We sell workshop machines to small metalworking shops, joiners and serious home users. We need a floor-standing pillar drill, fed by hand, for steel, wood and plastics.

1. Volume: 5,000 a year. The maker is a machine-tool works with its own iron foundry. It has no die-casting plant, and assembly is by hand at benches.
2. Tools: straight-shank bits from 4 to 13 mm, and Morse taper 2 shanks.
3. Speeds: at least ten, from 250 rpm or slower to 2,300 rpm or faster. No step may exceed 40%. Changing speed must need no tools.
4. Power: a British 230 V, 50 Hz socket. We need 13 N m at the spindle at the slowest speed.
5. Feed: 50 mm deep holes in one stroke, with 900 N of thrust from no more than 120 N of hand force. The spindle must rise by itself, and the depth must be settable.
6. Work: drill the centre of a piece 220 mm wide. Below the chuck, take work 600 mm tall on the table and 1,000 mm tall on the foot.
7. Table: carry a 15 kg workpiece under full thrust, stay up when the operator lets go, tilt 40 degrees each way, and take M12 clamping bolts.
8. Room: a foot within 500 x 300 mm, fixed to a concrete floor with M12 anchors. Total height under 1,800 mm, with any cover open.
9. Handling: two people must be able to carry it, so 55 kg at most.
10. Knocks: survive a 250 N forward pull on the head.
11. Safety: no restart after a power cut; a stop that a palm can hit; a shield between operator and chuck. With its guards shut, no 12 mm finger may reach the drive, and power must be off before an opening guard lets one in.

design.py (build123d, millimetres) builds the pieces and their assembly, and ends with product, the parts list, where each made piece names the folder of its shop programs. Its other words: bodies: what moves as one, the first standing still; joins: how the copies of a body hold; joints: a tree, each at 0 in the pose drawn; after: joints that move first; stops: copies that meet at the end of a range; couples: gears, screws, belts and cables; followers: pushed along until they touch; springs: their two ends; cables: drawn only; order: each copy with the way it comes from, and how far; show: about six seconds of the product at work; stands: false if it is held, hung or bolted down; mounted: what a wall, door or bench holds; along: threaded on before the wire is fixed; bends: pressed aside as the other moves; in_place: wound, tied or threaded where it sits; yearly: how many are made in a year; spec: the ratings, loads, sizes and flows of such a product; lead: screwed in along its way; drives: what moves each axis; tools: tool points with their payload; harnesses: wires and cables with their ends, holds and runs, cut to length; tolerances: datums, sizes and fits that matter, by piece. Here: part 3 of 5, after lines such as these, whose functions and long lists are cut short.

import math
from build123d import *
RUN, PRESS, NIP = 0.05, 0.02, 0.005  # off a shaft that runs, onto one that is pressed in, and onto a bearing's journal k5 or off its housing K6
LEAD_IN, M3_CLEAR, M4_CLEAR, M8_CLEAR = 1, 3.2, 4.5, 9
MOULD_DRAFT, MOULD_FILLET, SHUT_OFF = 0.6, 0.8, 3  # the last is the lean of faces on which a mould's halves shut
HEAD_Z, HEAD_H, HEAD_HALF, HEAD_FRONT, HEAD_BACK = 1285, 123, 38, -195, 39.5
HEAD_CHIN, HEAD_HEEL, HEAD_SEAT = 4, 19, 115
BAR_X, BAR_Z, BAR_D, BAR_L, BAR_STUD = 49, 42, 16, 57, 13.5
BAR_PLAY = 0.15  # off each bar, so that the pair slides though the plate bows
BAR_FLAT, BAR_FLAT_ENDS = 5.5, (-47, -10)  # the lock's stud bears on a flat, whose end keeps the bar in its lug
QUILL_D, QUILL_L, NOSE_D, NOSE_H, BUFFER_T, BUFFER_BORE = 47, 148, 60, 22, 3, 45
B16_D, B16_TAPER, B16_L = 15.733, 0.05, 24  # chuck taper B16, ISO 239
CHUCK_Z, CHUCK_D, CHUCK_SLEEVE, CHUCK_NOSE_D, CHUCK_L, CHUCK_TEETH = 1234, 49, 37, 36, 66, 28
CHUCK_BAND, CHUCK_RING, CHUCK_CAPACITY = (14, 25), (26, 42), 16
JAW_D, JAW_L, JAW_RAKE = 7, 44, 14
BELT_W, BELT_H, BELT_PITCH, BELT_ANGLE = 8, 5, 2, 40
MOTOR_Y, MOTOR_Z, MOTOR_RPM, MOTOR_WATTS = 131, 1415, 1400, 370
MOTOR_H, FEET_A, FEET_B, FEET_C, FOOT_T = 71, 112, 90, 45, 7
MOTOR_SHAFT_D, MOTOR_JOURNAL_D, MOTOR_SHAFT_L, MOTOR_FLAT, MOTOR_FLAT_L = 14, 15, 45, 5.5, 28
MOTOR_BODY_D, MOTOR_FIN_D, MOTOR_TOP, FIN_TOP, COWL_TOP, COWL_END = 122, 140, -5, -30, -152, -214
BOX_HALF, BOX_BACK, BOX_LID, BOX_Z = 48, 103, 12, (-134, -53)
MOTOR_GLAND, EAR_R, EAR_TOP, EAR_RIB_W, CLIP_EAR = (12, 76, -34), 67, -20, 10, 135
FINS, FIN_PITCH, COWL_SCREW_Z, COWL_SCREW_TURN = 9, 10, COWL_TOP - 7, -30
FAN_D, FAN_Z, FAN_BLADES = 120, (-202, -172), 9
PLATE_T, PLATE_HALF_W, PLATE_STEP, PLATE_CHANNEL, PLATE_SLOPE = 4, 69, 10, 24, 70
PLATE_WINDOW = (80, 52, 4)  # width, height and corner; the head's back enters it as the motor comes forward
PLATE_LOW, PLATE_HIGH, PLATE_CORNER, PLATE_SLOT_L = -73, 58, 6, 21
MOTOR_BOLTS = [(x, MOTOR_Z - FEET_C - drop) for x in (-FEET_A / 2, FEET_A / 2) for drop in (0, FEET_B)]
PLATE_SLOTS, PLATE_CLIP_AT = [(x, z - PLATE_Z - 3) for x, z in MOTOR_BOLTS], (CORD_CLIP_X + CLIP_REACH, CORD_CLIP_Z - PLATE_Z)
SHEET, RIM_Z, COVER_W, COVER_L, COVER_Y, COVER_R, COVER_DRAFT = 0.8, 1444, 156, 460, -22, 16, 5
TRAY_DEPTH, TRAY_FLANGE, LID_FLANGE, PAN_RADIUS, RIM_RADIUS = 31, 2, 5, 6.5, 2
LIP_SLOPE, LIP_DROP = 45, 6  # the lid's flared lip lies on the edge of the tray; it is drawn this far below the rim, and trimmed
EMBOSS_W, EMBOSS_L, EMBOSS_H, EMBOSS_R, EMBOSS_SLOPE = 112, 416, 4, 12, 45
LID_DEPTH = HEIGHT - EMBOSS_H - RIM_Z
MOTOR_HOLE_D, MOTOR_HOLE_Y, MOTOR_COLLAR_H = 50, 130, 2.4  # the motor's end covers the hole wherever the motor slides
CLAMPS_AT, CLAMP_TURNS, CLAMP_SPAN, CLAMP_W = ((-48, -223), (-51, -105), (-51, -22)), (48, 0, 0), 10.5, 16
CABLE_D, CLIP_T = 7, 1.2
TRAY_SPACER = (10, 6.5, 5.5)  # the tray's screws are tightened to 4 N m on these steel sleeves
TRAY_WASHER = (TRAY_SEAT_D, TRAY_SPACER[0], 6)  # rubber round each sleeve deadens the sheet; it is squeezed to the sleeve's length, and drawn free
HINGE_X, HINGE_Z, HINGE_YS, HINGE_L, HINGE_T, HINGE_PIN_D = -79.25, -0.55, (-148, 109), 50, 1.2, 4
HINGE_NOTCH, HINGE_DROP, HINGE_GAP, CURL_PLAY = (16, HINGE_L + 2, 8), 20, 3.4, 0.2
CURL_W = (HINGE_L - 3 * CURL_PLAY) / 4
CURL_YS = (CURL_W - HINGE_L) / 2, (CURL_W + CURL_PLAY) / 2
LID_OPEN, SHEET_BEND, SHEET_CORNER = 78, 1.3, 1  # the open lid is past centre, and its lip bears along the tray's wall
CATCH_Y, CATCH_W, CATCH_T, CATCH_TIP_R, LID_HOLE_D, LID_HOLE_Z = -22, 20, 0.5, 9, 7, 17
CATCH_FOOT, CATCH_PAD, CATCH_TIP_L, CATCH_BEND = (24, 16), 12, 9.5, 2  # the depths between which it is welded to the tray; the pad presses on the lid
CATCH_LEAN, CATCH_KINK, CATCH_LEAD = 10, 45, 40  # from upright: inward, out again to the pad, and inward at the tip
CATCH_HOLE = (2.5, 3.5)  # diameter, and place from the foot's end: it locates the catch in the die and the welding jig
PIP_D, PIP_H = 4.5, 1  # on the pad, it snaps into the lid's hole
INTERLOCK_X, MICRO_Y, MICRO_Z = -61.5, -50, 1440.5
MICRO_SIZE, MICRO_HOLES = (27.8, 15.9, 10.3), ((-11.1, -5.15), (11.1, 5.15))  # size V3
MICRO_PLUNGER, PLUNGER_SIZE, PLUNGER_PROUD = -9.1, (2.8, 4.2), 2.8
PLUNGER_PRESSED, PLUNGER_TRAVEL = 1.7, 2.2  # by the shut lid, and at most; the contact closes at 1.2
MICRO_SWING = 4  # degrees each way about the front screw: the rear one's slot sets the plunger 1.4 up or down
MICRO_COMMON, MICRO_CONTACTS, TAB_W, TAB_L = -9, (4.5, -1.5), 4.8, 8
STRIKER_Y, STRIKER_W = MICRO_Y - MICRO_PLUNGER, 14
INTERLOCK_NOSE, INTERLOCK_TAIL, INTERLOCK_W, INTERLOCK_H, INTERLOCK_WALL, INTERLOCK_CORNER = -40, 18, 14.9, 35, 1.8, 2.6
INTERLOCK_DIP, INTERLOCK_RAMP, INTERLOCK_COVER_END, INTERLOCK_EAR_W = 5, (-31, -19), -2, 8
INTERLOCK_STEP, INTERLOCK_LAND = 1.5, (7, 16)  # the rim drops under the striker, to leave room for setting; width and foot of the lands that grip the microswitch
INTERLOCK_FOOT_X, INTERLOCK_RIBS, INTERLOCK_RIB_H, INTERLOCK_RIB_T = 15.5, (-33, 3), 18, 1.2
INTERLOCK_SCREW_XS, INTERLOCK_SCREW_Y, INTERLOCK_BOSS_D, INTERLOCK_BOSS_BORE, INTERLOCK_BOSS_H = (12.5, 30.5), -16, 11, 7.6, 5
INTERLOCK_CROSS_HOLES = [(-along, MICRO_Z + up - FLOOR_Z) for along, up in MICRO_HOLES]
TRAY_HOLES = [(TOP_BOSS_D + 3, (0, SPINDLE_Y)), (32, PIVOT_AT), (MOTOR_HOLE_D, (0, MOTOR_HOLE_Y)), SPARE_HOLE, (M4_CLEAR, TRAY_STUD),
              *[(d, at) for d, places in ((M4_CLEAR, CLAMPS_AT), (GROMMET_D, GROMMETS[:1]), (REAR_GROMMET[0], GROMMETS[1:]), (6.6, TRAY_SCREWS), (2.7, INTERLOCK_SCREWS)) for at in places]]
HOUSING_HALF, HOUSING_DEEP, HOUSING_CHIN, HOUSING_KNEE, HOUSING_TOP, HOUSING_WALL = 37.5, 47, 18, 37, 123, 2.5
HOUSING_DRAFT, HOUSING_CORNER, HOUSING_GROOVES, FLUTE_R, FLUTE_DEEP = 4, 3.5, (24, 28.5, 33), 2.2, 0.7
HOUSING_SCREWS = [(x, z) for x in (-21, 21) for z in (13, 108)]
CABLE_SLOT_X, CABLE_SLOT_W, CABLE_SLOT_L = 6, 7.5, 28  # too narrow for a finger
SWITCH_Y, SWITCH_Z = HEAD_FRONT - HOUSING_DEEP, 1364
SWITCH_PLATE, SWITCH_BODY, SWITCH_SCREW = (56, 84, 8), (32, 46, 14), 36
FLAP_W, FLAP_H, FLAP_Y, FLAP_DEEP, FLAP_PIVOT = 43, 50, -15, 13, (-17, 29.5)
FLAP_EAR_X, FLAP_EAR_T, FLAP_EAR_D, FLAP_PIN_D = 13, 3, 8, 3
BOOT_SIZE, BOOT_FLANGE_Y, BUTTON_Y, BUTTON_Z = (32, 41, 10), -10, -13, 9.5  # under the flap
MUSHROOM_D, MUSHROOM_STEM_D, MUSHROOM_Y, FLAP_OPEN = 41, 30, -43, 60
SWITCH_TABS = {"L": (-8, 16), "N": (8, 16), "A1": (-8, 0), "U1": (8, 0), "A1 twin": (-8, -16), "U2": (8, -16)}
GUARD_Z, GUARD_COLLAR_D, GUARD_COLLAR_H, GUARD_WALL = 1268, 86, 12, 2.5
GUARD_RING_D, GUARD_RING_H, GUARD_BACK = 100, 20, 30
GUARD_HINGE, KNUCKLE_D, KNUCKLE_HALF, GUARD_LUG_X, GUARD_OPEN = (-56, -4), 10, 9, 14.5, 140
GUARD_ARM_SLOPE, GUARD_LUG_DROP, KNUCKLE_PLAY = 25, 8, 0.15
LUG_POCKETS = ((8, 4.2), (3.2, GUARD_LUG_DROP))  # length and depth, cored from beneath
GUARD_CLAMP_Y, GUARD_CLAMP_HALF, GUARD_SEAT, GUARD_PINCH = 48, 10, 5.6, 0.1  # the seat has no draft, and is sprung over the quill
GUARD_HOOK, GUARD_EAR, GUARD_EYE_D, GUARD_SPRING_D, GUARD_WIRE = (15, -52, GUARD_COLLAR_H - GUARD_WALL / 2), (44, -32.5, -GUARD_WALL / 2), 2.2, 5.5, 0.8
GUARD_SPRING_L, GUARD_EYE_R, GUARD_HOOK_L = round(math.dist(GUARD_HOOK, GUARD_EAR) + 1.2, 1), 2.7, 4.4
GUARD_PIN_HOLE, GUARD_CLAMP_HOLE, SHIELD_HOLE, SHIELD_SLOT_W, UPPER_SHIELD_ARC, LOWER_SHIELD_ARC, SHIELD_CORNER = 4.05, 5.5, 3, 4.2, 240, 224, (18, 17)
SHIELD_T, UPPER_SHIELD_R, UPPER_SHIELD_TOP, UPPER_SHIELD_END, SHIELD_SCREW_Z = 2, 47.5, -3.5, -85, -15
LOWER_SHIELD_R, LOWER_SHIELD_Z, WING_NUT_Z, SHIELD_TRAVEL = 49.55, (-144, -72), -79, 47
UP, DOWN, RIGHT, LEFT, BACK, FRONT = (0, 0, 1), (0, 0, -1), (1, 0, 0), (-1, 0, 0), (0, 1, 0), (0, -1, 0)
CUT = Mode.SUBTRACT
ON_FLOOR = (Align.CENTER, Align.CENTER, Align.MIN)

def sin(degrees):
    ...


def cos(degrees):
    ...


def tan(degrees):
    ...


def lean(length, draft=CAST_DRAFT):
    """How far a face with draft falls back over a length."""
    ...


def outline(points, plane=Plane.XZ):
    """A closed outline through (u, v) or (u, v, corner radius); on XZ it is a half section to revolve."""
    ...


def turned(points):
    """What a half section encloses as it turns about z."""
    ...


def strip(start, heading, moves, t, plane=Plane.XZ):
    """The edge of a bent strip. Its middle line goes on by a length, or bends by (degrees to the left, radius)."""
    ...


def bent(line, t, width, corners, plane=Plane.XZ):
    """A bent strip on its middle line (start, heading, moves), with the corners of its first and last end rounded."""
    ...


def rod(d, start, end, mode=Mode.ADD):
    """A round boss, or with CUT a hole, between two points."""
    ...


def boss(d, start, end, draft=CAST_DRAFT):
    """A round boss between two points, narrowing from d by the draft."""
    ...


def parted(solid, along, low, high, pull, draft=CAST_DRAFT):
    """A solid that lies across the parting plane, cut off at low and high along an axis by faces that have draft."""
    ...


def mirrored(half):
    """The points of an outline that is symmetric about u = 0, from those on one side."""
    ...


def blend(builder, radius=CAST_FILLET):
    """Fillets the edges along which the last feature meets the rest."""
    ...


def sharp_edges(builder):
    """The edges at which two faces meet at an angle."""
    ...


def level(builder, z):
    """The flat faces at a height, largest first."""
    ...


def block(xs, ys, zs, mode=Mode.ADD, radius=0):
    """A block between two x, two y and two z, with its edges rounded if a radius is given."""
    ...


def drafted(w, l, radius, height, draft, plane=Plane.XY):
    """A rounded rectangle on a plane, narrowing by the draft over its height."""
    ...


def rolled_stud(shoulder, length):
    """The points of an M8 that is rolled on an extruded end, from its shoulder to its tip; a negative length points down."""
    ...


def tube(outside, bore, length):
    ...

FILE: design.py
def make_slide_bar():
    r = (BAR_D - BAR_PLAY) / 2
    with BuildPart() as bar:
        revolve(outline([(0, -BAR_L), (r - 1, -BAR_L), (r, 1 - BAR_L), (r, 0), *rolled_stud(0, BAR_STUD)]))
        block((BAR_FLAT, BAR_D), (-BAR_D, BAR_D), BAR_FLAT_ENDS, CUT)
    return bar.part


def plate_line():
    bend = 1.5 * PLATE_T
    web = (PLATE_STEP - 2 * bend * (1 - cos(PLATE_SLOPE))) / sin(PLATE_SLOPE)
    flat, side = PLATE_CHANNEL / 2 + 2 * bend * sin(PLATE_SLOPE) + web * cos(PLATE_SLOPE), [(PLATE_SLOPE, bend), web, (-PLATE_SLOPE, bend)]
    return (-PLATE_T / 2, PLATE_LOW), 90, [-PLATE_LOW - flat, *side, PLATE_CHANNEL, *side[::-1], PLATE_HIGH - flat]


def make_motor_plate():
    with BuildPart() as plate:
        add(bent(plate_line(), PLATE_T, 2 * PLATE_HALF_W, (PLATE_CORNER, PLATE_CORNER), Plane.YZ))
        with BuildSketch(Plane.XZ):
            RectangleRounded(*PLATE_WINDOW)
            with Locations(*PLATE_SLOTS):  # slots to level the pulleys
                SlotOverall(PLATE_SLOT_L, M8_CLEAR, rotation=90)
            with GridLocations(2 * BAR_X, 0, 2, 1):
                Circle(M8_CLEAR / 2)
            with Locations(PLATE_CLIP_AT):
                Circle(2)  # M4
        extrude(amount=PLATE_STEP + PLATE_T, mode=CUT)
    return plate.part


# ---- Belt cover

def pan_body(height, inset):
    """Walls and floor of a half of the cover, whose rim is on z = 0, or what lies so far within them."""
    with BuildPart() as body:
        add(drafted(COVER_W - 2 * inset, COVER_L - 2 * inset, COVER_R - inset, height - math.copysign(inset, height), COVER_DRAFT))
        fillet(body.edges().group_by(Axis.Z)[-1 if height > 0 else 0], PAN_RADIUS - inset)
    return body.part

def tray_skin(inset):
    """What lies within the tray's outer face, or so far under it."""
    floor, foot = inset - TRAY_DEPTH, MOTOR_HOLE_D / 2 + MOTOR_COLLAR_H + RIM_RADIUS + inset * tan(EMBOSS_SLOPE / 2)
    with BuildPart() as skin:
        add(pan_body(-TRAY_DEPTH, inset))
        block((-COVER_W, COVER_W), (-COVER_L, COVER_L), (inset - SHEET, 10))
        fillet(level(skin, inset - SHEET)[0].inner_wires()[0].edges(), RIM_RADIUS - SHEET + inset)
        with Locations((0, MOTOR_HOLE_Y - COVER_Y, floor)):  # collar round the motor's hole
            add(turned([(0, -1), (foot + 3, -1), (foot + 3, 0), (foot, 0, RIM_RADIUS + SHEET - inset), (foot - MOTOR_COLLAR_H, MOTOR_COLLAR_H, RIM_RADIUS + inset), (0, MOTOR_COLLAR_H)]), mode=CUT)
    return skin.part


def lid_skin(inset):
    """What lies within the lid's outer face, or so far under it."""
    lip, less = TRAY_FLANGE + (SHEET - inset) / cos(LIP_SLOPE) + lean(LIP_DROP - SHEET + inset, LIP_SLOPE), inset * tan(EMBOSS_SLOPE / 2)
    with BuildPart() as skin:
        add(pan_body(LID_DEPTH, inset))
        add(drafted(COVER_W + 2 * lip, COVER_L + 2 * lip, COVER_R + lip, 2 * LIP_DROP, LIP_SLOPE, Plane.XY.offset(SHEET - inset - LIP_DROP)))
        blend(skin, RIM_RADIUS + inset)
        block((-COVER_W, COVER_W), (-COVER_L, COVER_L), (-LIP_DROP - 10, SHEET - inset - LIP_DROP))
        fillet(level(skin, SHEET - inset - LIP_DROP)[0].inner_wires()[0].edges(), RIM_RADIUS + inset)
        add(drafted(EMBOSS_W - 2 * less, EMBOSS_L - 2 * less, EMBOSS_R - less, EMBOSS_H, EMBOSS_SLOPE, Plane.XY.offset(LID_DEPTH - inset)))
        fillet(skin.edges().group_by(Axis.Z)[-1], RIM_RADIUS + SHEET - inset)
        fillet(level(skin, LID_DEPTH - inset)[0].inner_wires()[0].edges(), RIM_RADIUS + inset)
    return skin.part


def pan(skin, flange):
    """A drawn pan with its rim trimmed."""
    with BuildPart() as drawn:
        add(skin(0))
        add(skin(SHEET), mode=CUT)
        with BuildSketch():
            RectangleRounded(COVER_W + 2 * flange, COVER_L + 2 * flange, COVER_R + flange)
        extrude(amount=LID_DEPTH + 2 * EMBOSS_H, both=True, mode=Mode.INTERSECT)
        with Locations(*[(HINGE_X, y - COVER_Y, 0) for y in HINGE_YS]):  # the hinges pass through the rim
            Box(*HINGE_NOTCH, mode=CUT)
    return drawn.part


def make_belt_tray():
    with BuildPart() as tray:
        add(pan(tray_skin, TRAY_FLANGE))
        with BuildSketch(Plane((0, -COVER_Y, -TRAY_DEPTH))):
            for d, at in TRAY_HOLES:
                with Locations(at):
                    Circle(d / 2)
        extrude(amount=2 * MOTOR_COLLAR_H, mode=CUT)
    return tray.part


def make_belt_lid():
    with BuildPart() as lid:
        add(pan(lid_skin, LID_FLANGE))
        rod(LID_HOLE_D, (0, CATCH_Y - COVER_Y, LID_HOLE_Z), (COVER_W, CATCH_Y - COVER_Y, LID_HOLE_Z), CUT)
    return lid.part


def wall_x(depth, t):
    """Half the cover's width, to the middle of a strip that lies on the inside of its wall at this depth."""
    return COVER_W / 2 - SHEET - depth * tan(COVER_DRAFT) - t / 2 / cos(COVER_DRAFT)


def hinge_lines():
    """The middle lines of the leaf's plate and of a knuckle, about the pin."""
    curl = (HINGE_PIN_D + 0.1 + HINGE_T) / 2
    start = (curl * cos(COVER_DRAFT) + HINGE_DROP * sin(COVER_DRAFT), curl * sin(COVER_DRAFT) - HINGE_DROP * cos(COVER_DRAFT))
    return [(start, 90 + COVER_DRAFT, moves) for moves in ([HINGE_DROP - HINGE_GAP], [HINGE_DROP, (270, curl), 1.5])]


def make_hinge_leaf():
    plate, knuckle = hinge_lines()
    with BuildPart() as leaf:
        extrude(strip(*plate, HINGE_T), HINGE_L / 2, both=True)
        for y in CURL_YS:  # two knuckles, which go between those of the same leaf turned over
            extrude(strip(*knuckle, HINGE_T, Plane.XZ.offset(-y)), CURL_W / 2, both=True)
        fillet(leaf.faces().sort_by(Axis.Z)[0].edges().sort_by(SortBy.LENGTH)[:2], SHEET_CORNER)
    return leaf.part


def catch_line():
    """Foot, leaf, kink, pad and tip."""
    (deep, knee), pad = CATCH_FOOT, LID_HOLE_Z - CATCH_PAD / 2
    out, rise, turn = wall_x(pad, CATCH_T) - wall_x(knee, CATCH_T), pad + knee, CATCH_LEAN + CATCH_KINK
    leaf, kink = (rise * sin(CATCH_KINK) - out * cos(CATCH_KINK)) / sin(turn), (rise * sin(CATCH_LEAN) + out * cos(CATCH_LEAN)) / sin(turn)
    bends = [(angle, CATCH_BEND) for angle in (COVER_DRAFT + CATCH_LEAN, -turn, CATCH_KINK + COVER_DRAFT, CATCH_LEAD - COVER_DRAFT)]
    a, b, c = [radius * tan(abs(angle) / 2) for angle, radius in bends[:3]]
    moves = [(deep - knee) / cos(COVER_DRAFT) - a, bends[0], leaf - a - b, bends[1], kink - b - c, bends[2], CATCH_PAD / cos(COVER_DRAFT) - 2 * c, bends[3], CATCH_TIP_L]
    return (wall_x(deep, CATCH_T), -deep), 90 - COVER_DRAFT, moves


def make_lid_catch():
    seat, out = Vector(wall_x(LID_HOLE_Z, 0), 0, LID_HOLE_Z), Vector(cos(COVER_DRAFT), 0, sin(COVER_DRAFT))
    with BuildPart() as catch:
        add(bent(catch_line(), CATCH_T, CATCH_W, (SHEET_CORNER, CATCH_TIP_R)))
        for foot, mode in ((seat, Mode.ADD), (seat - out * CATCH_T, CUT)):
            add(boss(PIP_D + 2 * PIP_H, foot, foot + out * PIP_H, EMBOSS_SLOPE), mode=mode)
        (x, z), heading, _ = catch_line()
        with Locations(Plane((x, 0, z), x_dir=(cos(heading), 0, sin(heading)), z_dir=(sin(heading), 0, -cos(heading))).location * Pos(CATCH_HOLE[1], 0)):
            Cylinder(CATCH_HOLE[0] / 2, 2 * CATCH_T, mode=CUT)
    return catch.part


def striker_line():
    foot, top = MICRO_Z + MICRO_SIZE[1] / 2 + PLUNGER_PROUD - PLUNGER_PRESSED + SHEET / 2 - RIM_Z, 30
    down = (top - foot - SHEET_BEND * (1 + sin(COVER_DRAFT))) / cos(COVER_DRAFT)
    return (-wall_x(top, SHEET), top), -90 - COVER_DRAFT, [down, (90 + COVER_DRAFT, SHEET_BEND), 17]


def make_lid_striker():
    return bent(striker_line(), SHEET, STRIKER_W, (SHEET_CORNER, SHEET_CORNER))


def make_tray_washer():
    return tube(*TRAY_WASHER)


def make_tray_spacer():
    return tube(*TRAY_SPACER)


def clamp_line():
    arch, clear = (CABLE_D + SHEET) / 2, 1.6
    rise = CABLE_D / 2 - clear - 0.2
    half = [rise, (-180, arch), rise, (90, 1.2)]
    return (-CLAMP_SPAN - arch, clear), 90, [*half, 2 * (CLAMP_SPAN - arch - 1.2), *half[::-1]]


def make_cable_clamp():
    with BuildPart() as clamp:
        add(bent(clamp_line(), SHEET, CLAMP_W, (SHEET_CORNER, SHEET_CORNER)))
        Cylinder(M4_CLEAR / 2, 4, mode=CUT)
    return clamp.part


def interlock_half(z):
    """Half the interlock box's width at a height."""
    return INTERLOCK_W / 2 - lean(z, MOULD_DRAFT)


def interlock_walls(inset):
    """What the box's four walls enclose, or what lies so far within their outer faces."""
    return drafted(INTERLOCK_W - 2 * inset, INTERLOCK_TAIL - INTERLOCK_NOSE - 2 * inset, INTERLOCK_CORNER - inset, INTERLOCK_H + 2 * INTERLOCK_WALL, MOULD_DRAFT,
                   Plane((0, (INTERLOCK_NOSE + INTERLOCK_TAIL) / 2, 0)))


def interlock_roof(rise):
    """What lies under the box's rim, which dips toward the nose and behind the cover, or under a face so far above it."""
    (foot, brow), top, far = INTERLOCK_RAMP, INTERLOCK_H + rise, -2 * INTERLOCK_NOSE
    side = [(-far, 0), (-far, top - INTERLOCK_DIP), (foot, top - INTERLOCK_DIP, 20), (brow, top, 12), (-INTERLOCK_STEP, top), (0, top - INTERLOCK_STEP),
            (far, top - INTERLOCK_STEP), (far, 0)]
    return Solid.extrude(outline(side, Plane.YZ.offset(-far)), (2 * far, 0, 0))


def interlock_entry():
    """The arch by which the cable goes in."""
    r, inner = CABLE_D / 2 + 0.4, INTERLOCK_NOSE + INTERLOCK_WALL + 1
    with BuildPart() as entry:
        extrude(outline(mirrored([(r + 0.4, 0), (r, 2 * r + 0.8, r - 0.1)]), Plane.XZ.offset(-inner)), CABLE_D, dir=FRONT)
        split(bisect_by=Plane((0, INTERLOCK_NOSE - 1, 0), z_dir=(0, 1, -tan(SHUT_OFF))))
    return entry.part


def interlock_room():
    """The room within the box. Two lands narrow it, so that the rear screw clamps the microswitch"""
    (y, _), (wide, foot), half, top = INTERLOCK_CROSS_HOLES[0], INTERLOCK_LAND, MICRO_SIZE[2] / 2, INTERLOCK_H + INTERLOCK_WALL
    land = [(half + lean(top - foot, MOULD_DRAFT), foot), (INTERLOCK_W, foot), (INTERLOCK_W, top), (half, top)]
    with BuildPart() as room:
        add(interlock_walls(INTERLOCK_WALL))
        for side in (-1, 1):
            extrude(outline([(side * x, z) for x, z in land], Plane.XZ.offset(-y)), wide / 2, both=True, mode=CUT)
    return room.part


def interlock_screw_ways():
    """The hole of the microswitch's front screw, and the slot in which the rear one swings about it."""
    rear, front = [Vector(hole) for hole in INTERLOCK_CROSS_HOLES]
    with BuildPart() as ways:
        with BuildSketch(Plane.YZ):
            SlotArc(Edge.make_three_point_arc(*[front + (rear - front).rotate(Axis.Z, way * MICRO_SWING) for way in (-1, 0, 1)]), M3_CLEAR)
            with Locations(front):
                Circle(M3_CLEAR / 2)
        extrude(amount=INTERLOCK_W, both=True)
    return ways.part


def make_interlock_box():
    wall, r, (_, boss_x), y = INTERLOCK_WALL, INTERLOCK_BOSS_D / 2, INTERLOCK_SCREW_XS, INTERLOCK_SCREW_Y
    root, reach, (front, back) = INTERLOCK_W / 2 - 1, INTERLOCK_FOOT_X, INTERLOCK_RIBS
    with BuildPart() as box:
        add(interlock_walls(0))
        foot = [(root, front - 3), (reach, front - 3, 2), (reach, y - r, 2), (boss_x, y - r), (boss_x, y + r), (reach, y + r, 2), (reach, back + 3, 2), (root, back + 3)]
        extrude(outline(foot, Plane.XY), wall)
        fillet(box.edges(Select.NEW).filter_by(Axis.Y).filter_by_position(Axis.Z, wall - 0.1, wall + 0.1), MOULD_FILLET)
        for rib_y in INTERLOCK_RIBS:
            gusset = Solid.extrude(outline([(root, 1), (reach - 0.5, 1), (root, INTERLOCK_RIB_H)], Plane.XZ.offset(wall - rib_y)), (0, 2 * wall, 0))
            add(parted(gusset, BACK, rib_y - INTERLOCK_RIB_T / 2, rib_y + INTERLOCK_RIB_T / 2, UP, MOULD_DRAFT))
            blend(box, 0.6)
        rod(2 * r, (boss_x, y, 0), (boss_x, y, wall))
        add(boss(2 * r, (boss_x, y, wall), (boss_x, y, INTERLOCK_BOSS_H)))
        add(boss(INTERLOCK_BOSS_BORE, (boss_x, y, INTERLOCK_BOSS_H), (boss_x, y, wall)), mode=CUT)
        for x in INTERLOCK_SCREW_XS:
            rod(3.8, (x, y, 0), (x, y, wall), CUT)
        add(interlock_roof(0), mode=Mode.INTERSECT)
        add([interlock_room(), interlock_entry(), interlock_screw_ways()], mode=CUT)
    return box.part


def cover_moulding():
    """The cover over the microswitch's terminals, as it leaves the mould."""
    wall, top, r, (y, z) = INTERLOCK_WALL, INTERLOCK_H + INTERLOCK_WALL, INTERLOCK_EAR_W / 2, INTERLOCK_CROSS_HOLES[1]
    window = interlock_half(INTERLOCK_H) - wall
    with BuildPart() as cover:
        ear = [(y - r, top), (y - r + 0.2, z - r, r - 0.3), (y + r - 0.2, z - r, r - 0.3), (y + r, top)]  # under the front screw's nut
        extrude(outline(ear, Plane.YZ), -interlock_half(z) - wall)
        add(interlock_walls(0), mode=CUT)
        add((interlock_walls(0) & interlock_roof(wall)) - interlock_roof(0))
        extrude(outline(mirrored([(window, -MICRO_SIZE[0] / 2 - 0.4, MOULD_FILLET), (window, INTERLOCK_TAIL)]), Plane.XY), top, mode=CUT)
        split(bisect_by=Plane.XZ.offset(-INTERLOCK_COVER_END))
    return cover.part


def make_interlock_cover():
    with BuildPart() as cover:
        add(cover_moulding())
        add(interlock_screw_ways(), mode=CUT)
    return cover.part


# ---- Switch housing

def housing_body(inset):
    """The housing's outside, or what lies so far within it."""
    slope = math.atan2(HOUSING_KNEE - HEAD_CHIN, HOUSING_DEEP - HOUSING_CHIN)
    low, top, deep, half = HEAD_CHIN + inset, HOUSING_TOP - inset, HOUSING_DEEP - inset, HOUSING_HALF - inset
    chin, knee = HOUSING_CHIN - inset * math.tan(slope / 2), HOUSING_KNEE + inset * math.tan(math.pi / 4 - slope / 2)
    narrow = half - HOUSING_DEEP * tan(HOUSING_DRAFT)
    with BuildPart() as body:
        extrude(outline([(0, low), (0, top), (-deep, top - 1), (-deep, knee), (-chin, low + 0.4)], Plane.YZ), half, both=True)
        extrude(outline([(-half, 0), (half, 0), (narrow, -HOUSING_DEEP), (-narrow, -HOUSING_DEEP)], Plane.XY), HOUSING_TOP, mode=Mode.INTERSECT)
        fillet(body.edges().filter_by_position(Axis.Y, -HOUSING_DEEP - 1, -1), HOUSING_CORNER - inset)
    return body.part


def housing_room():
    """The room within the housing, round the wells of its fixing screws and the bosses of the switch's"""
    well, places = Solid.make_cone(6.2, 7, HOUSING_DEEP), [Plane((x, 0, z), x_dir=RIGHT, z_dir=FRONT) for x, z in HOUSING_SCREWS]
    with BuildPart() as lower_well:  # it stands on the floor
        add(well)
        add(drafted(10, 8, 1, -HOUSING_DEEP, MOULD_DRAFT, Plane((0, -8, HOUSING_DEEP))))
        fillet(lower_well.edges(Select.NEW).filter_by_position(Axis.Z, 1, HOUSING_DEEP - 1), 1.5)
    with BuildPart() as room:
        add(housing_body(HOUSING_WALL))
        add([place * lower_well.part for place in places[::2]], mode=CUT)
        fillet(sharp_edges(room).filter_by_position(Axis.Y, -HOUSING_DEEP, -1), MOULD_FILLET)
        add([place * well for place in places[1::2]], mode=CUT)
        for z in (SWITCH_Z - HEAD_Z - SWITCH_SCREW, SWITCH_Z - HEAD_Z + SWITCH_SCREW):
            add(boss(7.5, (0, -HOUSING_DEEP, z), (0, 10 - HOUSING_DEEP, z)), mode=CUT)
        fillet(sharp_edges(room).group_by(Axis.Y)[0], MOULD_FILLET)
    return room.part


def housing_notch():
    """The slot by which the cables go up to the tray"""
    r, end = CABLE_SLOT_W / 2, -CABLE_SLOT_L
    flare, floor = lean(CABLE_SLOT_L, SHUT_OFF), HOUSING_TOP - 2 * HOUSING_WALL
    with BuildPart() as notch:
        extrude(outline(mirrored([(r + flare, 0), (r, end, r - 0.5)]), Plane((CABLE_SLOT_X, 0, floor))), 4 * HOUSING_WALL)
        extrude(outline([(0, floor), (0, HOUSING_TOP + flare), (end, HOUSING_TOP), (end, floor)], Plane.YZ), HOUSING_HALF, both=True, mode=Mode.INTERSECT)
    return notch.part


def housing_flute(z):
    """A round groove that runs level along both sides and across the chin."""
    run, out = (HOUSING_DEEP - HOUSING_CHIN) / (HOUSING_KNEE - HEAD_CHIN), FLUTE_R - FLUTE_DEEP
    front = -HOUSING_CHIN - (z - HEAD_CHIN) * run - out * math.hypot(1, run)
    side = [(HOUSING_HALF + out + lean(y, HOUSING_DRAFT), y, z) for y in (-5, front)]
    with BuildPart() as flute:
        with BuildLine() as way:
            FilletPolyline(*mirrored(side), radius=HOUSING_CORNER + out + 0.6)
        with BuildSketch(Plane(way.wire() @ 0, z_dir=way.wire() % 0)):
            Circle(FLUTE_R)
        sweep(path=way.wire())
        fillet(flute.edges().filter_by(GeomType.CIRCLE).group_by(Axis.Y)[-1], FLUTE_R - 0.2)
    return flute.part


def make_switch_housing():
    middle, front = SWITCH_Z - HEAD_Z, -HOUSING_DEEP
    with BuildPart() as housing:
        add(housing_body(0))
        add([housing_flute(z) for z in HOUSING_GROOVES], mode=CUT)
        add(housing_room(), mode=CUT)
        with Locations(*[Plane((x, -HOUSING_WALL, z), z_dir=(0, -1, 0)) for x, z in HOUSING_SCREWS]):
            add(turned([(0, 0), (4.6, 0, MOULD_FILLET), (5.2, HOUSING_DEEP), (0, HOUSING_DEEP)]), mode=CUT)
            Cylinder(2.25, 4 * HOUSING_WALL, mode=CUT)
        add(drafted(SWITCH_BODY[0] + 1.2, SWITCH_BODY[1] + 1.2, 2.6, -HOUSING_WALL, MOULD_DRAFT, facing_front(front, middle)), mode=CUT)
        for z in (middle - SWITCH_SCREW, middle + SWITCH_SCREW):
            rod(2.8, (0, front, z), (0, front + 10, z), CUT)
        add(housing_notch(), mode=CUT)
    return housing.part


# ---- Chuck guard

def guard_arm_outline(inset):
    """The side view of the collar's hinge arm, or of the pocket under it."""
    (y, z), r, top = GUARD_HINGE, KNUCKLE_D / 2, GUARD_COLLAR_H - inset
    slope, front, back = GUARD_ARM_SLOPE, y - r + inset, 3 - GUARD_COLLAR_D / 2
    brow = z + (r - inset) * tan(slope / 2)
    nose = [(front + (top - brow) * tan(slope), top), (front, brow, r - inset)]
    if inset:
        return outline([(back, top), *nose, (front - 0.1, z - r), (back, z - r)], Plane.YZ)
    return outline([(back, top), *nose, (front, z - r, r - 0.2), (y + r, z - r, r - 0.2), (y + r + 0.2, 0.3, MOULD_FILLET), (back, 0.3)], Plane.YZ)


def make_guard_collar():
    r, bore, h, w = GUARD_COLLAR_D / 2, (NOSE_D - GUARD_PINCH) / 2, GUARD_COLLAR_H, GUARD_WALL
    (hook_x, hook_y, _), draft = GUARD_HOOK, lambda height: lean(height, MOULD_DRAFT)
    wedge = lambda half, low, high, way: outline([(-half, low), (half, low), (half + way * draft(high - low), high), (-half - way * draft(high - low), high)])
    with BuildPart() as pockets:  # cored from beneath
        revolve(outline([(bore + w, 0), (r - w, 0), (r - w - 0.2, h - w), (bore + w + 0.2, h - w)]))
        extrude(wedge(w + 1, 0, h, 1), r, dir=BACK, mode=CUT)
        with PolarLocations(0, 6, 30):
            add(Solid.extrude(wedge(0.65, 0, h, 1), (0, r, 0)), mode=CUT)
        with Locations(*[(side * (GUARD_CLAMP_HALF + 1) / 2, GUARD_CLAMP_Y - 0.5, 0) for side in (-1, 1)]):
            add(drafted(GUARD_CLAMP_HALF - 1 - 2 * w, 8, 1, h - w, MOULD_DRAFT))
        fillet(sharp_edges(pockets).filter_by_position(Axis.Z, 1, h), MOULD_FILLET)
    with BuildPart() as arm:
        extrude(guard_arm_outline(0), KNUCKLE_HALF, both=True)
        extrude(wedge(KNUCKLE_HALF - 0.3, -KNUCKLE_D, h, 1), 2 * r, dir=FRONT, mode=Mode.INTERSECT)
    with BuildPart() as arm_pocket:
        extrude(guard_arm_outline(w), KNUCKLE_HALF, both=True)
        extrude(wedge(KNUCKLE_HALF - w - 0.5, -KNUCKLE_D, h, -1), 2 * r, dir=FRONT, mode=Mode.INTERSECT)
        add(boss(2 * r, (0, 0, h - w), (0, 0, -KNUCKLE_D), MOULD_DRAFT), mode=CUT)
        fillet(sharp_edges(arm_pocket).filter_by_position(Axis.Z, GUARD_HINGE[1] - w - 1, h), MOULD_FILLET)
    with BuildPart() as collar:
        revolve(outline([(bore + 0.3, 0), (r - draft(h - w), 0), (r, h - w), (r, h, 1), (bore + 0.3, h), (bore, (h + GUARD_SEAT) / 2), (bore, (h - GUARD_SEAT) / 2)]))
        add(drafted(2 * GUARD_CLAMP_HALF, 14.5, 1, w - h, MOULD_DRAFT, Plane((0, GUARD_CLAMP_Y - 1.25, h - w))))
        add(drafted(2 * GUARD_CLAMP_HALF, 14.5, 1, w, MOULD_DRAFT, Plane((0, GUARD_CLAMP_Y - 1.25, h - w))))
        add(arm.part)
        with BuildSketch(Plane.XY.offset(h - w)):  # the shelf that the springs hook into
            tab = [(hook_x - 4, 6 - r), (hook_x - 4, hook_y + GUARD_EYE_R, 2), *[(hook_x + GUARD_EYE_R, hook_y + way * GUARD_EYE_R, GUARD_EYE_R - 0.1) for way in (1, -1)]]
            add(outline(mirrored(tab), Plane.XY))
            with Locations((-hook_x, hook_y), (hook_x, hook_y)):
                Circle(GUARD_EYE_D / 2, mode=CUT)
        extrude(amount=w)
        add([pockets.part, arm_pocket.part], mode=CUT)
        extrude(wedge(1, 0, h, -1), 2 * r, dir=BACK, mode=CUT)
        rod(GUARD_CLAMP_HOLE, (-GUARD_CLAMP_HALF, GUARD_CLAMP_Y, h / 2), (GUARD_CLAMP_HALF, GUARD_CLAMP_Y, h / 2), CUT)
        rod(GUARD_PIN_HOLE, (-KNUCKLE_HALF, *GUARD_HINGE), (KNUCKLE_HALF, *GUARD_HINGE), CUT)
    return collar.part


def knuckle_room():
    """The room between the ring's lugs, about the hinge's axis. The collar's arm lands on its sloping floor when the guard is up."""
    r, top, fall = KNUCKLE_D / 2, KNUCKLE_D, GUARD_OPEN - 90 - GUARD_ARM_SLOPE
    floor, lip = -r - KNUCKLE_PLAY, 0.6 - GUARD_LUG_DROP
    on_stop = lambda z: ((r + z * cos(fall)) / sin(fall), z)
    with BuildPart() as room:
        extrude(outline([(r + 0.8, top), (r + 0.6, floor, 3), on_stop(floor), on_stop(lip), (-r - 2, top)], Plane.YZ), GUARD_LUG_X, both=True)
        extrude(outline(mirrored([(KNUCKLE_HALF, lip), (KNUCKLE_HALF + lean(top - lip, MOULD_DRAFT), top)])), KNUCKLE_D, both=True, mode=Mode.INTERSECT)
    return room.part


def make_guard_ring():
    r, h, w, (hinge_y, hinge_z), (ear_x, ear_y, _) = GUARD_RING_D / 2, GUARD_RING_H, GUARD_WALL, GUARD_HINGE, GUARD_EAR
    less, knuckle = lean(h - w, MOULD_DRAFT), KNUCKLE_D / 2
    with BuildPart() as lugs:  # about the hinge's axis
        extrude(outline([(-knuckle, 0), (2 - knuckle, -GUARD_LUG_DROP), (KNUCKLE_D + 2, -GUARD_LUG_DROP), (KNUCKLE_D + 2, -hinge_z - 1), (4, -hinge_z - 1), (2, knuckle, 4),
                         (-knuckle, knuckle, 4.9)], Plane.YZ), 2 * GUARD_LUG_X, both=True)
        add(knuckle_room(), mode=CUT)
    with BuildPart() as ring:
        revolve(outline([(0, 0), (r, 0, 1), (r, -w), (r - less, -h), (0, -h)]))
        with Locations((0, *GUARD_HINGE)):
            add(parted(lugs.part, RIGHT, -GUARD_LUG_X, GUARD_LUG_X, UP, MOULD_DRAFT))
        fillet(ring.edges(Select.NEW).group_by(Axis.Z)[0], 0.4)
        for side in (-1, 1):
            for length, deep in LUG_POCKETS:
                add(drafted(2.2, length, 0.6, deep, MOULD_DRAFT, Plane((side * (KNUCKLE_HALF + GUARD_LUG_X) / 2, 0.6 - r - length / 2, hinge_z - GUARD_LUG_DROP))), mode=CUT)
            with BuildSketch(Plane.XY.offset(-w)):  # the ear that a spring hooks into
                eye, root = Vector(side * ear_x, ear_y), Vector(side * (GUARD_HOOK[1] - ear_y), ear_x - GUARD_HOOK[0]).normalized() * 12
                ends = eye + root, Vector(side * (r - GUARD_EYE_R - 1), 0)
                for end in ends:
                    SlotCenterPoint((eye + end) / 2, eye, 2 * GUARD_EYE_R)
                add(outline([(p.X, p.Y) for p in (eye, *ends)], Plane.XY))
            extrude(amount=w)
            rod(GUARD_EYE_D, (side * ear_x, ear_y, -w), (side * ear_x, ear_y, 0), CUT)
        revolve(outline([(0, 0), (r - 11, 0), (r - 11, -w), (UPPER_SHIELD_R, -w, MOULD_FILLET), (UPPER_SHIELD_R + less, -h), (0, -h)]), mode=CUT)
        extrude(outline([(GUARD_BACK, 0), (GUARD_BACK, -w), (GUARD_BACK - less, -h), (r, -h), (r, 0)], Plane.YZ), r, both=True, mode=CUT)  # open behind, to swing past the chuck
        rod(GUARD_PIN_HOLE, (-GUARD_LUG_X, *GUARD_HINGE), (GUARD_LUG_X, *GUARD_HINGE), CUT)
        with PolarLocations(r, 3, 180, 180, endpoint=True):
            rod(SHIELD_HOLE, (-4, 0, SHIELD_SCREW_Z), (1, 0, SHIELD_SCREW_Z), CUT)
    return ring.part


def shield_wall(r, low, high, arc):
    """A sheet that is rolled to an outer radius, open behind."""
    return Solid.revolve(outline([(r - SHIELD_T, low), (r, low), (r, high), (r - SHIELD_T, high)], Plane.XZ.rotated((0, 0, 270 - arc / 2))), arc, Axis.Z)


def make_upper_shield():
    r = UPPER_SHIELD_R
    with BuildPart() as shield:
        add(shield_wall(r, UPPER_SHIELD_END, UPPER_SHIELD_TOP, UPPER_SHIELD_ARC))
        with PolarLocations(r, 3, 180, 180, endpoint=True):
            rod(SHIELD_HOLE, (-4, 0, SHIELD_SCREW_Z), (1, 0, SHIELD_SCREW_Z), CUT)
        with BuildSketch(Plane.YZ):
            with Locations((0, WING_NUT_Z + SHIELD_TRAVEL / 2)):
                SlotOverall(SHIELD_TRAVEL + 4, SHIELD_SLOT_W, rotation=90)
        extrude(amount=r, both=True, mode=CUT)
    return shield.part


def make_lower_shield():
    r, (low, high), (corner_arc, corner_h) = LOWER_SHIELD_R, LOWER_SHIELD_Z, SHIELD_CORNER
    with BuildPart() as shield:
        add(shield_wall(r, low, high, LOWER_SHIELD_ARC))
        for side in (-1, 1):  # the lower corners are cut off
            scrap = outline([(r - 2 * SHIELD_T, low - corner_h), (r + SHIELD_T, low - corner_h), (r + SHIELD_T, low), (r - 2 * SHIELD_T, low)],
                            Plane.XZ.rotated((0, 0, 270 + side * (LOWER_SHIELD_ARC / 2 - corner_arc))))
            add(Solid.extrude_linear_with_rotation(scrap, (0, 0, low), (0, 0, 1.1 * corner_h), 1.1 * side * corner_arc), mode=CUT)
        rod(SHIELD_SLOT_W, (-r, 0, WING_NUT_Z), (r, 0, WING_NUT_Z), CUT)
    return shield.part


def make_guard_spring():
    """Close-wound, with a hook at each end."""
    r = GUARD_SPRING_D / 2
    with BuildPart() as spring:
        with Locations((0, 0, GUARD_HOOK_L)):
            add(tube(GUARD_SPRING_D, GUARD_SPRING_D - 2 * GUARD_WIRE, GUARD_SPRING_L - 2 * GUARD_HOOK_L))
        with Locations((0, 0, r), (0, 0, GUARD_SPRING_L - r)):
            Torus(r - GUARD_WIRE / 2, GUARD_WIRE / 2, rotation=(90, 0, 0))
    return spring.part

# ---- Bought units

def make_motor_case():
    r, tip, low, box = MOTOR_BODY_D / 2, MOTOR_FIN_D / 2 - 1, COWL_TOP - 14, Plane((0, 30, sum(BOX_Z) / 2), x_dir=RIGHT, z_dir=BACK)
    with BuildPart() as fin:
        extrude(outline([(r - 4, -1.6), (tip, -0.9, 0.7), (tip, 0.9, 0.7), (r - 4, 1.6)], Plane.XY.offset(low)), FIN_TOP - low + 2)
        split(bisect_by=Plane((tip, 0, FIN_TOP - 4), z_dir=(-2, 0, -3)))
    with BuildPart() as case:
        revolve(outline([(0, low), (r - 2, low, 3), (r - 2, FIN_TOP + 2), (r + 2, FIN_TOP + 2), (r + 2, FIN_TOP + 8, 1), (r, FIN_TOP + 8), (r - 0.5, MOTOR_TOP, 5), (0, MOTOR_TOP)]))
        for middle in (0, 180):
            with PolarLocations(0, FINS, middle - FIN_PITCH * (FINS - 1) / 2, FIN_PITCH * FINS):
                add(fin.part)
        with PolarLocations(0, 3, COWL_SCREW_TURN):  # lugs that the cowl is screwed to
            add(Solid.make_cylinder(tip, 11, Plane.XY.offset(COWL_SCREW_Z - 5)) & Solid.make_box(tip, 9, -low, Plane((0, -4.5, low))))
            rod(4, (tip - 8, 0, COWL_SCREW_Z), (tip, 0, COWL_SCREW_Z), CUT)
        with BuildSketch(Plane.XY.offset(FIN_TOP)):  # ears of the end shield, and their screws
            with PolarLocations(EAR_R - 5, 4, 45):
                SlotCenterToCenter(10, 11)
        extrude(amount=EAR_TOP - FIN_TOP)
        with PolarLocations(0, 4, 45):  # a rib runs up the end shield from each ear
            block((r - EAR_RIB_W, r + 0.8), (-EAR_RIB_W / 2, EAR_RIB_W / 2), (FIN_TOP + 3, MOTOR_TOP + 0.5), radius=1.5)
        with Locations((0, 0, EAR_TOP)), PolarLocations(EAR_R, 3, CLIP_EAR + 90, 270):
            add(hexagon(ACROSS_FLATS[5], 3.5))
        with PolarLocations(EAR_R, 1, CLIP_EAR):
            rod(4, (0, 0, FIN_TOP), (0, 0, EAR_TOP), CUT)
        for side in (-1, 1):  # feet
            foot = [(34, -MOTOR_H), (68, -MOTOR_H), (68, FOOT_T - MOTOR_H, 1.5), (42, FOOT_T - MOTOR_H, 3), (38, -40), (30, -40)]
            extrude(outline([(side * p[0], *p[1:]) for p in foot], Plane.XY.offset(-FEET_C - FEET_B - 13)), FEET_B + 26)
        add(drafted(2 * BOX_HALF - 2, BOX_Z[1] - BOX_Z[0] - 2, 6, BOX_BACK - BOX_LID - box.origin.Y, 0, box))
        with BuildLine() as elbow:  # angled gland
            knee = Vector(MOTOR_GLAND) - (18, 0, 0)
            FilletPolyline(MOTOR_GLAND, knee, (knee.X, knee.Y, BOX_Z[1] - 2), radius=9)
        sweep(Face(Wire.make_circle(7, Plane(MOTOR_GLAND, z_dir=LEFT))), elbow.wire())
        with Locations(Plane(MOTOR_GLAND, z_dir=LEFT)):
            add(hexagon(17, 7))
        for x, z in MOTOR_BOLTS:
            rod(8.5, (x, -MOTOR_H, z - MOTOR_Z), (x, FOOT_T - MOTOR_H, z - MOTOR_Z), CUT)
        rod(MOTOR_JOURNAL_D + RUN, (0, 0, low), (0, 0, MOTOR_TOP), CUT)
    return case.part


def make_motor_cowl():
    r = MOTOR_FIN_D / 2
    with BuildPart() as cowl:
        revolve(outline([(0, COWL_END), (r, COWL_END, 14), (r, COWL_TOP), (r - 1, COWL_TOP), (r - 1, COWL_END + 1, 13), (0, COWL_END + 1)]))
        with BuildSketch(Plane.XY.offset(COWL_END)):  # air inlet
            with PolarLocations(36, 16):
                SlotOverall(32, 6)
        extrude(amount=1, mode=CUT)
        with PolarLocations(r, 3, COWL_SCREW_TURN):
            rod(4, (-2, 0, COWL_SCREW_Z), (0, 0, COWL_SCREW_Z), CUT)
    return cowl.part


def make_terminal_lid():
    height, back = BOX_Z[1] - BOX_Z[0], Plane((0, BOX_BACK, sum(BOX_Z) / 2), x_dir=RIGHT, z_dir=BACK)
    with BuildPart() as lid:
        add(drafted(2 * BOX_HALF, height, 7, BOX_LID, 2, back.offset(-BOX_LID)))
        fillet(lid.edges().group_by(Axis.Y)[-1], 4)
        with Locations(back.offset(-PAN_HEADS[4][1])), GridLocations(2 * BOX_HALF - 20, height - 20, 2, 2):  # sunk screws
            Cylinder(4.7, BOX_LID, align=ON_FLOOR, mode=CUT)
            add(make_pan_screw(4, 6))
    return lid.part


def make_motor_shaft():
    r, journal = MOTOR_SHAFT_D / 2, MOTOR_JOURNAL_D / 2
    with BuildPart() as shaft:
        revolve(outline([(0, FAN_Z[0]), (journal, FAN_Z[0]), (journal, 0), (r, 0), (r, MOTOR_SHAFT_L - 0.7), (r - 0.7, MOTOR_SHAFT_L), (0, MOTOR_SHAFT_L)]))
        block((MOTOR_FLAT, r), (-r, r), (MOTOR_SHAFT_L - MOTOR_FLAT_L, MOTOR_SHAFT_L), CUT)  # flat for the pulley's screw
    return shaft.part


def make_motor_fan():
    r, bore, (low, high) = FAN_D / 2, MOTOR_JOURNAL_D / 2, FAN_Z
    with BuildPart() as fan:
        revolve(outline([(bore, low), (bore + 5, low), (bore + 5, high - 2), (r, high - 2), (r, high), (bore, high)]))
        with PolarLocations(0, FAN_BLADES):
            add(Solid.extrude(outline([(bore + 4, high - 1), (bore + 4, high - 12), (r / 2, low), (r - 1, low), (r - 1, high - 1)], Plane.XZ.offset(1)), (0, 2, 0)))
    return fan.part


def belt_length(d1, d2, centres):
    """Pitch length."""
    splay = math.asin((d1 - d2) / 2 / centres)
    return 2 * centres * math.cos(splay) + d1 * (math.pi / 2 + splay) + d2 * (math.pi / 2 - splay)


def make_belt(d1, d2, centres):
    splay = math.degrees(math.asin((d1 - d2) / 2 / centres))
    a, b = (d1 / 2 * sin(splay), d1 / 2 * cos(splay)), (centres + d2 / 2 * sin(splay), d2 / 2 * cos(splay))
    low = BELT_W / 2 - BELT_H * tan(BELT_ANGLE / 2)
    across = Plane((*a, 0), x_dir=(sin(splay), cos(splay), 0), z_dir=(cos(splay), -sin(splay), 0))
    with BuildPart() as belt:
        with BuildLine() as pitch_line:
            Line(a, b)
            ThreePointArc(b, (centres + d2 / 2, 0), (b[0], -b[1]))
            Line((b[0], -b[1]), (a[0], -a[1]))
            ThreePointArc((a[0], -a[1]), (-d1 / 2, 0), a)
        sweep(outline([(BELT_PITCH, -BELT_W / 2), (BELT_PITCH, BELT_W / 2), (BELT_PITCH - BELT_H, low), (BELT_PITCH - BELT_H, -low)], across), pitch_line.wire())
    return belt.part


def jaw_way(d=JAW_D + RUN, length=JAW_L + 4):
    """The slanted round in which a jaw slides."""
    return Solid.make_cylinder(d / 2, length, Plane((CHUCK_CAPACITY / 2 - 0.5, 0, -CHUCK_L - 1), z_dir=(sin(JAW_RAKE), 0, cos(JAW_RAKE))))


def make_chuck_body():
    nose, mouth, deep = CHUCK_NOSE_D / 2, CHUCK_CAPACITY / 2 + 0.5, B16_L + 2
    with BuildPart() as body:
        revolve(outline([(B16_D / 2, 0), (nose, 0), (nose, 6 - CHUCK_L), (nose - 4, -CHUCK_L), (mouth, -CHUCK_L), (mouth, -deep - 6), (0, -deep - 6), (0, -deep),
                         ((B16_D - B16_TAPER * deep) / 2, -deep)]))
        with PolarLocations(nose, 3, 60):  # the key's pilot holes
            rod(7, (-6, 0, -CHUCK_RING[1] - 8), (1, 0, -CHUCK_RING[1] - 8), CUT)
        with PolarLocations(0, 3):
            add(jaw_way(), mode=CUT)
    return body.part


def make_chuck_sleeve():
    r, (high, low) = CHUCK_D / 2, CHUCK_BAND
    with BuildPart() as sleeve:
        revolve(outline([(CHUCK_NOSE_D / 2, 0), (r - 5, 0), (r, -3), (r, -high), (r - 0.4, -high), (r - 0.4, -low), (r, -low), (r, -CHUCK_SLEEVE), (r - 1.5, -CHUCK_SLEEVE),
                         (r - 1.5, -5), (CHUCK_NOSE_D / 2, -5)]))
    return sleeve.part


def make_chuck_ring():
    r, bore, (high, low) = CHUCK_D / 2, CHUCK_NOSE_D / 2, CHUCK_RING
    with BuildPart() as gap:
        for reach, half in ((bore - 1, 1.5), (r, 2.3)):
            add(outline([(-half, -low), (half, -low), (0.3, 1.9 * half - low), (-0.3, 1.9 * half - low)], Plane.YZ.offset(reach)))
        loft(ruled=True)
    with BuildPart() as ring:
        revolve(outline([(bore, -high), (r - 1.5, -high), (r - 1.5, -CHUCK_SLEEVE), (r - 0.4, -CHUCK_SLEEVE), (r - 0.8, 0.5 - low), (bore, -low)]))
        with PolarLocations(0, CHUCK_TEETH):  # teeth for the key
            add(gap.part, mode=CUT)
        with PolarLocations(0, 3):
            add(jaw_way(), mode=CUT)
    return ring.part


def make_chuck_jaw():
    edge = CHUCK_CAPACITY / 2
    with BuildPart() as jaw:
        add(jaw_way(JAW_D, JAW_L))
        extrude(outline([(edge, -0.5), (edge + 20, -35), (edge + 20, 35), (edge, 0.5)], Plane.XY), -CHUCK_L - 0.5, mode=Mode.INTERSECT)
    return jaw.part


def facing_front(y, z=0):
    return Plane.XZ.offset(-y).shift_origin((0, y, z))


def make_switch_body():
    w, h, t = SWITCH_PLATE
    with BuildPart() as body:
        add(drafted(w, h, 6, t + 0.6, 2, Plane.XZ))
        add(drafted(w - 3, h - 3, 4.5, 1, 0, facing_front(-t)), mode=CUT)
        fillet(body.edges().group_by(Axis.Y)[0], 0.4)
        add(drafted(*SWITCH_BODY[:2], 2, -SWITCH_BODY[2], 0, Plane.XZ))
        add(drafted(BOOT_SIZE[0] - 2, BOOT_SIZE[1] - 2, 3, -BUTTON_Y, 0, Plane.XZ))
        for z in (-SWITCH_SCREW, SWITCH_SCREW):
            rod(3.8, (0, 0, z), (0, -t, z), CUT)
            rod(7.5, (0, -3, z), (0, -t, z), CUT)
        for x, z in SWITCH_TABS.values():
            block((x - TAB_W / 2, x + TAB_W / 2), (SWITCH_BODY[2], SWITCH_BODY[2] + TAB_L), (z - 0.4, z + 0.4))
        (x, low), (_, high) = SWITCH_TABS["A1 twin"], SWITCH_TABS["A1"]  # these two tabs are the ends of one strip
        block((x - TAB_W / 2, x + TAB_W / 2), (SWITCH_BODY[2], SWITCH_BODY[2] + 0.8), (low, high))
    return body.part


def make_switch_boot():
    (w, h, deep), face = BOOT_SIZE, -SWITCH_PLATE[2]
    with BuildPart() as boot:
        add(drafted(FLAP_W + 2, FLAP_H + 2, 5, face - BOOT_FLANGE_Y, 0, facing_front(face)))
        add(drafted(w, h, 4, deep, 0, facing_front(BOOT_FLANGE_Y)))
        fillet(boot.edges().group_by(Axis.Y)[0], 1.5)
        add(drafted(w - 2, h - 2, 3, face - BOOT_FLANGE_Y + deep - 1, 0, facing_front(face)), mode=CUT)
    return boot.part


def make_switch_bezel():
    (y, z), top, inner, outer = FLAP_PIVOT, FLAP_H / 2, FLAP_EAR_X - FLAP_EAR_T, FLAP_EAR_X + FLAP_EAR_T
    with BuildPart() as bezel:
        add(drafted(FLAP_W, FLAP_H, 4, BOOT_FLANGE_Y - FLAP_Y, 0, facing_front(BOOT_FLANGE_Y)))
        chamfer(bezel.edges().group_by(Axis.Y)[0], 0.4)
        add(drafted(*BOOT_SIZE[:2], 4, BOOT_SIZE[2], 0, facing_front(BOOT_FLANGE_Y)), mode=CUT)
        for side in (-1, 1):  # knuckles, and the cheeks outside the flap's ears
            rod(FLAP_EAR_D, (side * inner, y, z), (side * (FLAP_EAR_X - 0.1), y, z))
            block((side * inner, side * (FLAP_EAR_X - 0.1)), (FLAP_Y + 0.4, BOOT_FLANGE_Y - 1), (top - 1, z))
            block((side * (outer + 0.3), side * (outer + 1.8)), (FLAP_Y + 0.4, BOOT_FLANGE_Y - 1), (top - 1, z), radius=0.6)
        rod(FLAP_PIN_D + 0.1, (-FLAP_EAR_X, y, z), (FLAP_EAR_X, y, z), CUT)
        block((-7, 7), (FLAP_Y + 0.4, BOOT_FLANGE_Y - 0.5), (top - 1, top + 3.5), radius=0.8)  # seat of the spring tongue
        block((-3, 3), (FLAP_Y + 0.8, BOOT_FLANGE_Y), (top + 2, top + 5.5), radius=0.8)
        with BuildSketch(Plane((0, FLAP_Y - 9, -top - 4))):  # the staple that the mushroom's tongue catches in
            RectangleRounded(28, 24, 6)
            RectangleRounded(23, 19, 3.5, mode=CUT)
        extrude(amount=3)
        fillet(bezel.edges(Select.LAST).filter_by(Plane.XY), 0.7)
        block((-8, 8), (BOOT_FLANGE_Y - 1, FLAP_Y + 1.5), (-top - 3, 1 - top))
    return bezel.part


def make_switch_button():
    with BuildPart() as button:
        add(drafted(22, 15, 3, 5, 3, Plane.XZ))
    return button.part


def make_switch_flap():
    (y, z), top, front = FLAP_PIVOT, FLAP_H / 2, FLAP_Y - FLAP_DEEP
    with BuildPart() as flap:
        add(drafted(FLAP_W, FLAP_H, 4, FLAP_DEEP, 2, facing_front(FLAP_Y)))
        fillet(flap.edges().group_by(Axis.Y)[0], 2)
        for side in (-1, 1):
            for height in (-top, top):  # the corners are bevelled
                add(drafted(38, 30, 8, 4, 55, Plane((side * FLAP_W / 2, front, height), x_dir=UP, z_dir=(-side, 1, 0)).offset(-0.8)), mode=CUT)
        add(drafted(FLAP_W - 7, FLAP_H - 5, 2, FLAP_DEEP - 3, 2, facing_front(FLAP_Y)), mode=CUT)
        for side in (-1, 1):  # ears, with their pins
            web = [(front + 0.5, top - 3), (front + 0.5, top - 1), (y - 2.6, z + 3), (y, z), (y, top - 2), (front + 4, top - 2)]
            extrude(outline(web, Plane.YZ.offset(side * FLAP_EAR_X)), side * FLAP_EAR_T)
            rod(FLAP_EAR_D, (side * FLAP_EAR_X, y, z), (side * (FLAP_EAR_X + FLAP_EAR_T), y, z))
            rod(FLAP_PIN_D, (side * FLAP_EAR_X, y, z), (side * (FLAP_EAR_X - FLAP_EAR_T + 0.5), y, z))
        extrude(strip((y - 1, top - 1), 150, [5, (-35, 2), 7], 1.6, Plane.YZ), 2.5, both=True)  # spring tongue
        with BuildSketch(facing_front(FLAP_Y - 6, -top - 3.5)):  # padlock loop
            RectangleRounded(35, 12, 3)
            with Locations((0, 1)):
                RectangleRounded(29, 8, 1, mode=CUT)
        extrude(amount=3)
    return flap.part


def make_stop_mushroom():
    r, stem, back, rim = MUSHROOM_D / 2, MUSHROOM_STEM_D / 2, FLAP_Y - FLAP_DEEP, MUSHROOM_Y + 3.5
    with BuildPart() as mushroom:
        with BuildSketch() as half:
            with BuildLine():
                Polyline((0, MUSHROOM_Y), (0, back), (stem, back), (stem, rim + 2), (r, rim + 2), (r, rim))
                TangentArc((0, MUSHROOM_Y), (r, rim), tangent=(1, 0))
            make_face()
            fillet(half.vertices().group_by(Axis.X)[-1], 0.7)
        revolve(axis=Axis.Y)
        recess = facing_front(rim - 0.5, -12).rotated((4, 0, 0))
        with BuildSketch(recess):  # for the thumb, with a raised arrow
            SlotOverall(44, 20, rotation=90)
        extrude(amount=4, mode=CUT)
        extrude(outline(mirrored([(1.5, 5), (1.5, 12), (3, 12), (0, 18)]), recess), 0.4)
        extrude(outline([(back, 1 - stem), (back - 8, 1 - stem), (back - 8, -20), (back - 4.5, -25.5), (back - 4.5, -28), (back - 1, -28), (back, -22)], Plane.YZ), 4.5, both=True)  # latch tongue
    return mushroom.part
